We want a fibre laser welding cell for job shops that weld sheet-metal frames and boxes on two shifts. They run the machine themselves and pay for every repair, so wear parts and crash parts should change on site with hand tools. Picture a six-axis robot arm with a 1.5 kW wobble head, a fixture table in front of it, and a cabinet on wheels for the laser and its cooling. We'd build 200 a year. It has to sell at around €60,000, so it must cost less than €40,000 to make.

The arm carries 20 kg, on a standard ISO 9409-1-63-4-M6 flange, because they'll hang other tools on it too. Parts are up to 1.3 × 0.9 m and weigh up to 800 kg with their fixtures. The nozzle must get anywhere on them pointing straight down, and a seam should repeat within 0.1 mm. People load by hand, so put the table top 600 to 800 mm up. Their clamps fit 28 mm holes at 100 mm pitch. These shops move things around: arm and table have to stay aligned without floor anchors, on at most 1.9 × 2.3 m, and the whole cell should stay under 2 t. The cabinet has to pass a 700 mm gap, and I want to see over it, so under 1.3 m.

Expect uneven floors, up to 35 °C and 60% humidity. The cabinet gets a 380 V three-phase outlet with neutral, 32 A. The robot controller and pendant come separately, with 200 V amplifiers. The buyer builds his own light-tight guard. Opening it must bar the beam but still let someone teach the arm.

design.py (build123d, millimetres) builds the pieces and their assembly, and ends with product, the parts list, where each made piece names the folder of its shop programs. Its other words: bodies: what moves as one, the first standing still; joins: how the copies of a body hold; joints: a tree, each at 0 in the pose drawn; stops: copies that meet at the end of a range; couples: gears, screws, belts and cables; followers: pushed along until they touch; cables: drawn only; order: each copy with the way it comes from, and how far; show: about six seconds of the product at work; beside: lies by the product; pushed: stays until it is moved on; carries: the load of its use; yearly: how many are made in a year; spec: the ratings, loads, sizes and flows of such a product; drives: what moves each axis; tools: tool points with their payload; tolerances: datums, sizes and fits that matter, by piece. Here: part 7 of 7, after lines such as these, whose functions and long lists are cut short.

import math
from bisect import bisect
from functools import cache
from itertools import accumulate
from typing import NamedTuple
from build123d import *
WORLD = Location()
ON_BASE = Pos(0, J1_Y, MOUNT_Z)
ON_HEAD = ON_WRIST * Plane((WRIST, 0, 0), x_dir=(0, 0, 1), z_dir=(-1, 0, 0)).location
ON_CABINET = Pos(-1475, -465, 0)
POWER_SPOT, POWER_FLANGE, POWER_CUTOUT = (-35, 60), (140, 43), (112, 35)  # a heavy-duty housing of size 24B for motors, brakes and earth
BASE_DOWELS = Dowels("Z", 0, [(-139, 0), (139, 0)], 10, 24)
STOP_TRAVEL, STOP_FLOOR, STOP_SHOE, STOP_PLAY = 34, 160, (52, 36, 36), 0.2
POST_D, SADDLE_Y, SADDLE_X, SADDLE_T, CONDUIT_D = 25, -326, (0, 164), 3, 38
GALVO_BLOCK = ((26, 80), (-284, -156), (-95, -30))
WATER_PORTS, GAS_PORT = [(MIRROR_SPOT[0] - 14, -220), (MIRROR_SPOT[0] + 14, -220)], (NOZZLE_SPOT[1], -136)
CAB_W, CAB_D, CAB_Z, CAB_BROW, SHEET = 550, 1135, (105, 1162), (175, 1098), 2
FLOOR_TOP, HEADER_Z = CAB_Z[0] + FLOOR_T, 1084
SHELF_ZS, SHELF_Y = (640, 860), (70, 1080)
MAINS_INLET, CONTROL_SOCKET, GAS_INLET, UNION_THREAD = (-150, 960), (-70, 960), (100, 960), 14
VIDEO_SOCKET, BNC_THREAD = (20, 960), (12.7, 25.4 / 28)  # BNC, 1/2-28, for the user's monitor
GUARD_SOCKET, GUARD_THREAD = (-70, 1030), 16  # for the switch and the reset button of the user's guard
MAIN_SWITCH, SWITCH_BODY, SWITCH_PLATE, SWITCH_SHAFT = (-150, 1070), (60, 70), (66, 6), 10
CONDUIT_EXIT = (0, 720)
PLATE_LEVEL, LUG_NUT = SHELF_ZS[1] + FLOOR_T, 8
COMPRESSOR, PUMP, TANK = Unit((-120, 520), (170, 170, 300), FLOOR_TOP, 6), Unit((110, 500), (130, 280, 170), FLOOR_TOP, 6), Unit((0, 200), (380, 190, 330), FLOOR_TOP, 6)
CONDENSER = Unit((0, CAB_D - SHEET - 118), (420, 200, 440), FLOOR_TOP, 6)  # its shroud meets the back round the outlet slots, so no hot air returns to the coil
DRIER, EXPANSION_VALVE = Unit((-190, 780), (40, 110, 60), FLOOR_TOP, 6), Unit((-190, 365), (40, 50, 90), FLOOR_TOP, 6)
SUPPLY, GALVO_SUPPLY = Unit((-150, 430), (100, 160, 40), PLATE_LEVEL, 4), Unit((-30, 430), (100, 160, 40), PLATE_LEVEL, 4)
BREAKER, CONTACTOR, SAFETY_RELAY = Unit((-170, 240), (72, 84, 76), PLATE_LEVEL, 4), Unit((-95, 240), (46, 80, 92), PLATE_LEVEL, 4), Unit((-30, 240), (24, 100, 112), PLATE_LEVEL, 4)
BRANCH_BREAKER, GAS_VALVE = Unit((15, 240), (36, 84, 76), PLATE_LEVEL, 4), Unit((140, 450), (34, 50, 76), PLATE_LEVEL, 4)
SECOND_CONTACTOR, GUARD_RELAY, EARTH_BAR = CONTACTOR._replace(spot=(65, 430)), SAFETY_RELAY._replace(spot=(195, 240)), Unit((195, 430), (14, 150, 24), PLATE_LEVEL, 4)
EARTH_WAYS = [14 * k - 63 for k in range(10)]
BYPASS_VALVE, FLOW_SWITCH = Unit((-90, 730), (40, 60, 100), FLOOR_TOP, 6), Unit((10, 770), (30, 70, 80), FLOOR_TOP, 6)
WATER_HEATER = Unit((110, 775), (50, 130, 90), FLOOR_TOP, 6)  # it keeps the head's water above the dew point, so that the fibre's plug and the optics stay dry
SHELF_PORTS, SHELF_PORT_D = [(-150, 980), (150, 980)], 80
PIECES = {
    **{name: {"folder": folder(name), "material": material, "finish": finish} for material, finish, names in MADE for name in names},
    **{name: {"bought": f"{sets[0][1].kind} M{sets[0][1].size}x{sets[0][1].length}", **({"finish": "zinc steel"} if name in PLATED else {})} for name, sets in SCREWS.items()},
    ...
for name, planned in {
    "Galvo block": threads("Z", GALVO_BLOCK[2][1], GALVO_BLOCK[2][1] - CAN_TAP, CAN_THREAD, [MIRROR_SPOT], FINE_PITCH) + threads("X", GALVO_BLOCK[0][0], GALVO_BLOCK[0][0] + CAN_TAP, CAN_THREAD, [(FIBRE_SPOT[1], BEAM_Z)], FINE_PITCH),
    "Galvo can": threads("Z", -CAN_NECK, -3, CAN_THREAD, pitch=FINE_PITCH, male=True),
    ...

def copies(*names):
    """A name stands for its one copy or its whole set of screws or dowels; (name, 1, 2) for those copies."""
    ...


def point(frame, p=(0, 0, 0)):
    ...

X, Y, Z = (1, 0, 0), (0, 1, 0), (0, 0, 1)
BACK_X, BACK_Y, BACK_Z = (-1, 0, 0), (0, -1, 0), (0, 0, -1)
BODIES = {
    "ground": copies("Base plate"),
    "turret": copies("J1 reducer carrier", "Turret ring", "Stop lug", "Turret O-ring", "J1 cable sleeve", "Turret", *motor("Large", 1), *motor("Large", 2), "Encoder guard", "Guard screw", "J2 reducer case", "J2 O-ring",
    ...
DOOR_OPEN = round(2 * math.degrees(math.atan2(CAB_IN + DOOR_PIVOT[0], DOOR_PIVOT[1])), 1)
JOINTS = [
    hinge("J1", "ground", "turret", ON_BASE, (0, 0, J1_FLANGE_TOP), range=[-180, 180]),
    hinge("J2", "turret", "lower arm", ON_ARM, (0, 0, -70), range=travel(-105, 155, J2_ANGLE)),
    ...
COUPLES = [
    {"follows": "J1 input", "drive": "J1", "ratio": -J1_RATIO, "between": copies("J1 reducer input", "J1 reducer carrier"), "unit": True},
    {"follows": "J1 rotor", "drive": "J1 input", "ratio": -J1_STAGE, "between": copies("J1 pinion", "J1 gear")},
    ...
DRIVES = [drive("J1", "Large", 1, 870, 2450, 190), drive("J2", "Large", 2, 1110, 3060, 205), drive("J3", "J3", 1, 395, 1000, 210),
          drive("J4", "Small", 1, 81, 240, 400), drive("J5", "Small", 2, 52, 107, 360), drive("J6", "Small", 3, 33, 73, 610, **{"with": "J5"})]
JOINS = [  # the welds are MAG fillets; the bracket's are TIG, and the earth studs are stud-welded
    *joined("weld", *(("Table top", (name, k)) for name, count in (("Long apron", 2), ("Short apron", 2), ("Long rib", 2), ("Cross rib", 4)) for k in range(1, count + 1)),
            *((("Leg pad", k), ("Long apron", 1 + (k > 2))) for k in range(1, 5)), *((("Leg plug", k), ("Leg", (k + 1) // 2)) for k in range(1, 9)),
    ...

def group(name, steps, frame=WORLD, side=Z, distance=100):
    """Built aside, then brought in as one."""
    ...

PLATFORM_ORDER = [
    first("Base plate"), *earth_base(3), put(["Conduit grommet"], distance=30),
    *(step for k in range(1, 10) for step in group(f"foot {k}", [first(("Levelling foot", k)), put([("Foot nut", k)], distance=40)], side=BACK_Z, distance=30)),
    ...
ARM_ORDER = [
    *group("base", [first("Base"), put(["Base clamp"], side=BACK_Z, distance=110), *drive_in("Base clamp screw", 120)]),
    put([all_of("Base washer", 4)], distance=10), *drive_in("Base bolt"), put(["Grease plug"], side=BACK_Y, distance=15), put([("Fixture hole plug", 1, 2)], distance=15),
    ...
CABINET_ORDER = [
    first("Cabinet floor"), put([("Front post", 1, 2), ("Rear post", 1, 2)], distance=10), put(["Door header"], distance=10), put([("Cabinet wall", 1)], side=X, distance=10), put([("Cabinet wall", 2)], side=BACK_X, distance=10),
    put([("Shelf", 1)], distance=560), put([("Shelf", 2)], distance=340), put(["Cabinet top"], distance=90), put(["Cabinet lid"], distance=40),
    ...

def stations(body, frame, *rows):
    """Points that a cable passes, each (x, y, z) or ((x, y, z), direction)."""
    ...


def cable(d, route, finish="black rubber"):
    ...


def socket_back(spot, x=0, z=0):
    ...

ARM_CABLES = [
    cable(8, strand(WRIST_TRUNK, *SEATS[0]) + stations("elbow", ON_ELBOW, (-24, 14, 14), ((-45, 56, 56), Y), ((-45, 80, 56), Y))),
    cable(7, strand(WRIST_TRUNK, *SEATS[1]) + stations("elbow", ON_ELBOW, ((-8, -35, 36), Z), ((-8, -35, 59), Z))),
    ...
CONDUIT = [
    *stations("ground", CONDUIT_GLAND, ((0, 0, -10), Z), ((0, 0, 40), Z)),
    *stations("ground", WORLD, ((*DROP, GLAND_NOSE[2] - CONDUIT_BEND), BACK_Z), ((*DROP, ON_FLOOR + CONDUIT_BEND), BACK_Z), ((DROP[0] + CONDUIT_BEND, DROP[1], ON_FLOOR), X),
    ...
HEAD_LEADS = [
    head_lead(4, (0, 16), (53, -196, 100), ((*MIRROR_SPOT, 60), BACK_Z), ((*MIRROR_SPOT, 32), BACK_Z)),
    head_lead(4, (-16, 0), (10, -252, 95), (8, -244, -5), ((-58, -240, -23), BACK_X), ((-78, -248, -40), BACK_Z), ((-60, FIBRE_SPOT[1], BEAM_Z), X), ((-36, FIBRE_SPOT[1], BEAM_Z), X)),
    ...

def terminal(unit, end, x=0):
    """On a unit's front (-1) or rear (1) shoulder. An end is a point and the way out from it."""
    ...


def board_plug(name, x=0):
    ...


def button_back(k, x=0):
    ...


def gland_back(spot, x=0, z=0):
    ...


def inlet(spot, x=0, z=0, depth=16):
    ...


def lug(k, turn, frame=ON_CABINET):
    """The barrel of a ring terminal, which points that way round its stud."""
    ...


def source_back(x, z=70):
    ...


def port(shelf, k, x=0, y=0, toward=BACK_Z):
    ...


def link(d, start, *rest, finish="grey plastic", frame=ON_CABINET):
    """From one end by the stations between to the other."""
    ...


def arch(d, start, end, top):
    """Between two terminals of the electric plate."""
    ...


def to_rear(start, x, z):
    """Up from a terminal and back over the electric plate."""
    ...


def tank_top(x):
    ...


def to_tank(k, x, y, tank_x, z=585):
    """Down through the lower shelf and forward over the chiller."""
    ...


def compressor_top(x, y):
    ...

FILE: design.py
def pump_side(y, side):
    return (PUMP.spot[0] + side * (PUMP.size[0] / 2 - (15 if y > -40 else 0)), PUMP.spot[1] + y, FLOOR_TOP + 85), (side, 0, 0)


def pipe_end(unit, end, height):
    return (unit.spot[0], unit.spot[1] + end * unit.size[1] / 2, FLOOR_TOP + height), (0, end, 0)


def condenser_front(x, z):
    return (x, CONDENSER.spot[1] - CONDENSER.size[1] / 2, z), BACK_Y


def earth_way(k):
    """The earth bar's clamps, counted from the front."""
    return (EARTH_BAR.spot[0], EARTH_BAR.spot[1] + EARTH_WAYS[k], PLATE_LEVEL + EARTH_BAR.size[2]), Z


def earth_core(k, in_port, *rest):
    """From the earth bar back over the plate, and down through the upper shelf."""
    start, height = earth_way(k), PLATE_LEVEL + 114 - 8 * k
    return link(4, start, ((start[0][0], start[0][1] + 30, height), Y), ((start[0][0] - 10, 900, height), Y), port(1, 1, *in_port), *rest, finish=EARTH)


def earth_chiller(k, in_port, *rest):
    x, y = in_port
    return earth_core(k, in_port, port(0, 1, x, y), ((SHELF_PORTS[1][0] + x, 925, 645 - 8 * k), BACK_Y), *rest)


def switch_front(x, z):
    return (MAIN_SWITCH[0] + x, CAB_D - SHEET - SWITCH_BODY[1], MAIN_SWITCH[1] + z), BACK_Y


def unit_top(unit, x, y=0):
    return (unit.spot[0] + x, unit.spot[1] + y, unit.level + unit.size[2]), Z


PUMP_OUTLET = (PUMP.spot[0], PUMP.spot[1] - 90, FLOOR_TOP + PUMP.size[2])
HEAD_OUTLET = (PUMP_OUTLET[0], PUMP_OUTLET[1] + 30, PUMP_OUTLET[2])
WATER, GAS, EARTH = "#3070d0 plastic", "white plastic", "#b0d020 plastic"
EARTH_STRAPS = [
    link(4, earth_way(9), ((195, 520, 908), Y), ((150, 800, 900), (-0.6, 1, 0)), ((-110, 1050, 915), (-1, 0.6, 0.3)), inlet(MAINS_INLET, 0, -12), finish=EARTH),
    link(4, earth_way(0), ((195, 348, 906), BACK_Y), ((160, 324, 882), BACK_X), ((-160, 324, 882), BACK_X), lug(11, 20), finish=EARTH),
    link(4, earth_way(1), ((172, 372, 912), (-1, -0.5, 0)), ((130, 335, 880), BACK_X), ((-120, 335, 880), BACK_X), ((-175, 340, 920), (-1, 0.3, 0)), terminal(SUPPLY, -1, -42), finish=EARTH),
    earth_core(2, (-6, -29), source_back(165, 35)),
    earth_chiller(3, (2, -31), ((120, 700, 615), (-0.3, -1, 0)), ((60, 380, 560), (-0.2, -1, -0.3)), tank_top(35)),
    earth_chiller(4, (10, -29), ((60, 720, 590), (-1, -1, -0.2)), ((-70, 570, 480), (-1, -1, -0.8)), compressor_top(25, 0)),
    earth_chiller(5, (17, -25), ((60, 800, 520), (-1, -0.6, -1)), ((-70, 735, 290), (-0.3, 0, -1)), unit_top(BYPASS_VALVE, 10)),
    earth_chiller(6, (24, -19), ((205, 780, 480), (0, -1, -1)), ((205, 630, 240), (0, -0.4, -1)), pump_side(105, 1)),
    earth_chiller(7, (29, -11), ((179, 865, 535), BACK_Z), condenser_front(179, 490)),
    earth_chiller(8, (12, -24), ((160, 840, 530), (0, -0.6, -1)), ((130, 795, 290), (-0.2, 0, -1)), unit_top(WATER_HEATER, 10, 20)),
    link(4, lug(12, 180), ((-250, 300, 900), BACK_Y), lug(3, 0), finish=EARTH),
    link(4, lug(1, 180), ((250, 930, 545), (0, -0.7, -1)), lug(4, -45), finish=EARTH), link(4, lug(2, 180), ((-250, 930, 545), (0, -0.7, -1)), lug(5, 45), finish=EARTH), link(4, lug(1, 0), (235, 1020, 570), (225, 1080, 560), lug(7, -90), finish=EARTH),
    cable(4, stations("ground", ON_CABINET, lug(3, 180), ((-222, 58, 885), (0.3, -0.4, -1)), ((-190, 38, 835), X)) + stations("door", ON_CABINET, ((-165, 28, 885), Z), (lug(6, 60)[0], tuple(-v for v in lug(6, 60)[1]))), EARTH),
    link(4, (socket_back(POWER_SPOT, 48, 8), BACK_Y), ((42, 206, 92), (1, -0.6, 1)), lug(13, 135, ON_BASE), finish=EARTH, frame=ON_BASE),
    *(link(4, lug(*start, WORLD), *between, lug(*end, WORLD), finish=EARTH, frame=WORLD) for start, between, end in (
        ((14, 90), [((140, 1290, 770), BACK_Z), ((140, 1300, 590), BACK_Z), ((135, 1235, 530), (0, -1, -0.3))], (8, 270)),
        ((8, 90), [((120, 1205, 300), BACK_Z), ((120, 1262, 195), (0, 1, -0.6))], (15, 270)),
        ((9, 270), [((50, 680, 400), BACK_Y), ((50, 480, 455), (0, -1, 0.6)), ((50, 456, 495), Z)], (10, 270)))),
]
CABINET_CABLES = [
    link(14, inlet(MAINS_INLET, 0, 2), ((MAINS_INLET[0], 1063, MAINS_INLET[1] + 2), BACK_Y), ((MAINS_INLET[0], 1017, 1008), Z), switch_front(0, -16), finish="black rubber"),
    link(14, *to_rear(terminal(BREAKER, 1, -12), -182, 1020), switch_front(-12, 16), finish="black rubber"),
    arch(10, terminal(BREAKER, -1, -12), terminal(CONTACTOR, -1), 110), arch(8, terminal(BREAKER, -1, 16), terminal(BRANCH_BREAKER, -1), 165), arch(6, terminal(BRANCH_BREAKER, 1, -9), terminal(SUPPLY, -1, -25), 175),
    arch(10, terminal(CONTACTOR, 1, -10), terminal(SECOND_CONTACTOR, -1, -10), 155),
    link(12, *to_rear(terminal(SECOND_CONTACTOR, 1, -10), -10, 1005), port(1, 0, 15, -10), source_back(-135, 105), finish="black rubber"),
    link(8, *to_rear(terminal(BRANCH_BREAKER, 1, 9), 10, 1060), port(1, 0, -15, 15), *to_tank(0, -15, 15, -40), finish="black rubber"),
    arch(5, terminal(SUPPLY, -1, 10), terminal(SAFETY_RELAY, 1, -6), 130), arch(5, terminal(SUPPLY, -1, 30), board_plug("supply"), 150), arch(5, terminal(SUPPLY, 1, 20), terminal(GALVO_SUPPLY, 1, -30), 65),
    arch(5, terminal(SAFETY_RELAY, -1, -6), terminal(CONTACTOR, 1, 14), 140), arch(5, terminal(SAFETY_RELAY, 1, 3), terminal(SECOND_CONTACTOR, -1, 14), 120),
    arch(5, terminal(SUPPLY, -1, 42), terminal(GUARD_RELAY, 1, -8), 205), link(6, *to_rear(terminal(GUARD_RELAY, 1, -2), 175, 1050), inlet(GUARD_SOCKET, depth=14)),
    link(5, *to_rear(terminal(GUARD_RELAY, 1, 4), 190, 1038), inlet(CONTROL_SOCKET, 12, -4)), link(5, *to_rear(terminal(GUARD_RELAY, 1, 9), 205, 1026), port(1, 1, 2, 27), source_back(160, 110)),
    arch(4, terminal(SAFETY_RELAY, 1, 6), board_plug("permit", -5), 125), arch(4, board_plug("valve"), terminal(GAS_VALVE, -1), 100),
    link(5, terminal(SAFETY_RELAY, -1, 6), ((75, 140, 1020), (1, -0.3, 0.1)), button_back(5)),
    *(link(4, terminal(SAFETY_RELAY, -1, 3 * k - 2), button_back(k, -4)) for k in (0, 1)),  # the key in the coils' feed, and the start button's reset contact
    link(4, board_plug("permit"), ((10, 215, 1040), (-1, -1, 0.1)), button_back(0, 4)),
    *(link(2, board_plug("buttons", 5 * k - 12.5 + 1.25 * pole), button_back(k, 4 * pole if k > 1 else 4 + pole)) for k in range(1, 5) for pole in (-1, 1)),  # the start button's lamp, and three buttons
    link(6, *to_rear(terminal(SAFETY_RELAY, 1), -40, 1030), inlet(CONTROL_SOCKET, -6, 5)), link(6, *to_rear(board_plug("controller"), 80, 1020), inlet(CONTROL_SOCKET, 6, 5)),
    link(4, gland_back(CONDUIT_EXIT, 0, 15), ((5, 1100, 775), Z), ((18, 1098, 930), Z), inlet(VIDEO_SOCKET, depth=14), finish="black rubber"),
    link(5, *to_rear(terminal(GALVO_SUPPLY, 1, -5), -75, 945), inlet(CONTROL_SOCKET, 0, -7)),
    link(7, *to_rear(board_plug("laser"), 110, 985), port(1, 1, -20, -15), source_back(130, 110)), link(4, *to_rear(board_plug("permit", 5), 95, 995), port(1, 1, 20, 15), *to_tank(1, 20, 15, 150)),
    link(5, *to_rear(board_plug("lamp"), 125, 975), port(1, 1, -15, 15), gland_back(CONDUIT_EXIT, 8, 12)), link(7, *to_rear(terminal(GALVO_SUPPLY, 1, 20), -60, 960), port(1, 0, 20, 18), gland_back(CONDUIT_EXIT, -8, 11)),
    link(6, *to_rear(terminal(GAS_VALVE, 1, -8), 100, 965), inlet(GAS_INLET, depth=14), finish=GAS), link(6, *to_rear(terminal(GAS_VALVE, 1, 8), 150, 960), port(1, 1, 5, -5), gland_back(CONDUIT_EXIT, 13, 2), finish=GAS),
    link(8, source_back(0, CONDUIT_EXIT[1] - SHELF_ZS[0]), gland_back(CONDUIT_EXIT), finish="#e8c020 plastic"),
    link(12, (PUMP_OUTLET, Z), ((130, 700, 570), (0, 1, 0.3)), ((130, 900, 585), Y), port(0, 1, -20, -10, Z), source_back(130, 70), finish=WATER),
    link(12, source_back(-130, 70), *to_tank(0, 20, -10, 20), finish=WATER), link(12, ((PUMP.spot[0] - 25, TANK.spot[1] + TANK.size[1] / 2, FLOOR_TOP + 85), Y), ((PUMP.spot[0] - 25, PUMP.spot[1] - PUMP.size[1] / 2, FLOOR_TOP + 85), BACK_Y), finish=WATER),
    link(6, (HEAD_OUTLET, Z), ((110, 485, 326), Y), ((110, 590, 326), Y), ((110, 675, 241), BACK_Z), ((110, 675, 186), BACK_Z), pipe_end(WATER_HEATER, -1, 40), finish=WATER),
    link(6, pipe_end(WATER_HEATER, 1, 40), ((110, 875, 186), Z), ((150, 875, 547), Z), ((150, 920, 592), Y), port(0, 1, -5, 22, Z), gland_back(CONDUIT_EXIT, 7, -11), finish=WATER),
    link(6, gland_back(CONDUIT_EXIT, -7, -11), port(0, 0, 12, 25), ((-110, 920, 600), (0.4, -1, 0)), ((-20, 870, 480), (0.2, 0, -1)), ((10, 860, 200), BACK_Z), pipe_end(FLOW_SWITCH, 1, 40), finish=WATER),
    link(6, pipe_end(FLOW_SWITCH, -1, 40), ((10, 660, 220), (0, -1, 1.4)), ((45, 380, 490), BACK_Y), tank_top(60), finish=WATER),

    link(4, tank_top(165), ((150, 380, 500), Y), ((30, 720, 330), (-0.3, 0.6, -1)), unit_top(FLOW_SWITCH, 0)),  # in series with the tank's flow switch
    link(7, tank_top(-70), ((-100, 380, 490), Y), compressor_top(0, -15), finish="black rubber"), link(7, tank_top(120), ((205, 420, 440), (0.1, 1, -0.8)), ((205, 560, 240), (0, 0.4, -1)), pump_side(80, 1), finish="black rubber"),
    link(6, tank_top(-10), ((-10, 380, 480), Y), condenser_front(0, 480), finish="black rubber"),
    link(6, tank_top(85), ((80, 380, 470), Y), ((95, 720, 330), (0, 0.5, -1)), unit_top(WATER_HEATER, -10, -20), finish="black rubber"),
    link(10, compressor_top(0, 15), ((-130, 620, 480), Y), condenser_front(-160, 480), finish="copper"), link(6, condenser_front(DRIER.spot[0], FLOOR_TOP + 40), pipe_end(DRIER, 1, 40), finish="copper"),
    link(6, pipe_end(DRIER, -1, 40), ((-205, 520, FLOOR_TOP + 40), BACK_Y), pipe_end(EXPANSION_VALVE, 1, 40), finish="copper"),
    link(6, pipe_end(EXPANSION_VALVE, -1, 40), ((-190, 318, FLOOR_TOP + 64), Z), ((-180, 318, 440), Z), tank_top(-160), finish="copper"),
    link(8, compressor_top(22, 26), ((-98, 600, 455), Y), ((-90, 810, 330), BACK_Z), ((-90, 810, 195), BACK_Z), pipe_end(BYPASS_VALVE, 1, 40), finish="copper"),
    link(8, pipe_end(BYPASS_VALVE, -1, 40), ((-90, 665, 190), Z), ((-60, 660, 420), Z), ((-70, 590, 500), BACK_Y), ((-135, 330, 480), BACK_Y), tank_top(-140), finish="copper"),
    link(6, tank_top(-25), ((-30, 380, 465), Y), ((-40, 690, 400), (-0.2, 0.6, -1)), unit_top(BYPASS_VALVE, -8), finish="black rubber"),
    link(12, tank_top(-120), ((-150, 440, 520), Y), ((COMPRESSOR.spot[0], COMPRESSOR.spot[1] + 86, FLOOR_TOP + 250), Z), finish="copper"),
]

product = {
    "name": "Fibre laser welding robot cell",
    "yearly": 200,
    "pieces": PIECES,
    "bodies": BODIES,
    "joins": JOINS,
    "joints": JOINTS,
    "stops": [{"joint": "door", "at": 0, "between": copies("Door", ("Front post", 2))}, {"joint": "door", "at": DOOR_OPEN, "between": copies("Door", ("Cabinet wall", 2))},
              *({"joint": "J1 stop", "at": end, "between": copies(("Stop damper", k), "Base")} for k, end in enumerate((-STOP_TRAVEL, STOP_TRAVEL), 1))],
    "followers": [{"joint": "J1 stop", "between": copies("Stop pin", "Stop lug"), "pushed": True}],
    "couples": COUPLES,
    "drives": DRIVES,
    "tools": [{"on": "Tool flange-1", "at": point(ON_HEAD), "payload_kg": 20}],  # the welding head takes 5 of the 20
    # The arm. Its controller, which is left out, feeds the power socket with 200 V three-phase from its amplifiers and 24 V 3.5 A for the brakes, and the round socket with 5 V 1 A for the encoders.
    #   J1, J2: 18 A rated, 54 A peak, on 70 A contacts; each has a 9 mm cable (4 x 4 mm2 and the brake's pair) and a 6 mm encoder cable.
    #   J3: 6 A, 18 A peak, on 40 A contacts, by an 8 mm cable (4 x 1.5 mm2, brake and encoder pairs). J4, J5, J6: 2.6 A, 8 A peak, on 16 A contacts, by 7 mm cables (4 x 0.75 mm2 and the pairs).
    #   The cell gives the encoders 3.4 V 0.2 mA while the controller is off: 8.5 Ah last over four years. The encoders warn of a low cell, and the new one is plugged in before the old one is pulled.
    #   The power socket's earth contact goes to each motor's earth core and to a screw in the base; 6 mm2 straps bond the base to the pedestal, and that to base plate and table.
    # The cabinet. 380 V three-phase with neutral and earth, 25 A, 5 x 4 mm2, goes from the inlet by the lockable main switch to the breaker, whose 30 mA trip covers every load.
    #   The inlet's earth goes to the earth bar, and from there a 4 mm2 core each to source, compressor, pump, condenser fan, bypass valve, water heater, tank coil, control supply and electric plate.
    #   4 mm2 straps bond the plate to the frame, and the frame to door, back and side panels.
    #   380 V 9 A: breaker, two contactors in series, laser source. 230 V, by the 16 A branch breaker: 13 A to the tank's thermostat, compressor, bypass valve, pump, water heater and condenser fan, and 1 A to the control supply.
    #   24 V 6.5 A from the control supply: both safety relays, galvo driver (15 V 3 A to both scanners) and process board, behind its 1.5 A fuse.
    #   The stop button opens both channels of the first safety relay, which drops both contactors and the controller's stop input: the drives lose power and the brakes close.
    #   Only the start button resets that relay, through the mirror contacts of both contactors. The key's first contact lies in the feed of their coils.
    #   The user's light-tight guard, by the guard socket, opens both channels of the second relay; a button outside the guard resets it. It opens the source's own two-channel interlock,
    #   which bars the beam and leaves the source powered, and the controller's safeguard input. That halts the arm in automatic; in teach mode the arm moves at 250 mm/s on the pendant's enabling switch.
    #   Process board: a contact of the first relay, the key's second contact and the flow switches of the source's and the head's return, in series, feed the source's enable input
    #   and light the start button and the user's emission warning.
    #   The controller's weld contact, fed from that chain, feeds the source's gate input. The board switches the return of each and reads it back, sets the power by 0 to 10 V, and reads ready and alarm.
    #   It also reads three buttons, and switches gas valve, and lamp with camera.
    #   The control socket carries the weld contact, RS-485 for power, ramps and faults, the emission warning, the wobble's settings, and both channels of the stop circuit and of the safeguard circuit.
    #   The conduit carries the fibre, two water hoses, the gas hose, the leads of scanners, camera and lamp, and the camera's coaxial lead to the video socket.
    #   Refrigerant: compressor, condenser, filter drier, expansion valve, tank coil. It cools 4.5 kW, against 4.4 kW from source, pump and water heater. The compressor runs on between seams:
    #   when the water is cold, the thermostat opens the bypass valve, which leads hot gas from the compressor's outlet into the coil.
    #   Water: the source gets it at 28 C, over the dew point. The head's branch passes the water heater, which is fed with the pump and brings its 1.5 l/min to 30 C.
    "cables": [*ARM_CABLES, cable(CONDUIT_D, CONDUIT), *HEAD_LEADS, *CABINET_CABLES, *EARTH_STRAPS],
    "order": [*PLATFORM_ORDER, *ARM_ORDER, *group("cabinet", CABINET_ORDER, side=BACK_X)],
    "tolerances": {name: {"features": [{"at": [*spot, side * BASE_DOWELS.length / 4], "size": "H7", "position": zone} for spot in BASE_DOWELS.spots]}
                   for name, side, zone in (("Base", 1, 0.05), ("Pedestal top", -1, 0.1))},
    "beside": copies("Cabinet floor"),
    "carries": [{"on": copies("Table top"), "newtons": 10000}],
    "show": [
        {"move": {"J1": 60, "J2": -25, "J3": -10, "J4": 95, "J5": -45, "J6": 180}, "seconds": 1.6},
        {"move": {"J1": -10.5, "J2": 8.8, "J3": 1.7, "J4": 3, "J5": -10.5, "J6": -10.5}, "seconds": 1.4},
        {"move": {"J1": -10.5, "J2": 14.3, "J3": 2.7, "J4": 3, "J5": -17, "J6": -10.5}, "seconds": 0.5},
        {"move": {"J1": 0, "J2": 13.4, "J3": 4.4, "J4": 3, "J5": -17.7, "J6": 0}, "seconds": 1, "steady": True},
        {"move": {"J1": 10.5, "J2": 14.3, "J3": 2.7, "J4": 3, "J5": -17, "J6": 10.5}, "seconds": 1, "steady": True},
        {"move": {"J1": 10.5, "J2": 7.3, "J3": 1.2, "J4": 3, "J5": -8.5, "J6": 10.5}, "seconds": 0.5},
        {"move": {"J1": -125, "J2": -15, "J3": -15, "J4": 0, "J5": 15, "J6": 0}, "seconds": 1.5},
        {"move": {"J1": 0, "J2": 0, "J3": 0, "J4": 0, "J5": 0, "J6": 0}, "seconds": 1.2},
    ],
    # Mass: the arm's 230 kg, and an estimate for the rest: head 5, table 510, base plate 545, pedestal 150 and cabinet with its water 250 kg
    "spec": {"grams": 1690000, "volts": 380, "watts": 9000, "mates": [["Tool flange-1", "PCD 63"]],
             "flows": [{"of": "water", "bar": 4, "in": point(ON_HEAD, (*WATER_PORTS[1], GALVO_BLOCK[2][0] - 2)), "out": point(ON_HEAD, (*WATER_PORTS[0], GALVO_BLOCK[2][0] - 2)), "bore": 2}]},
}
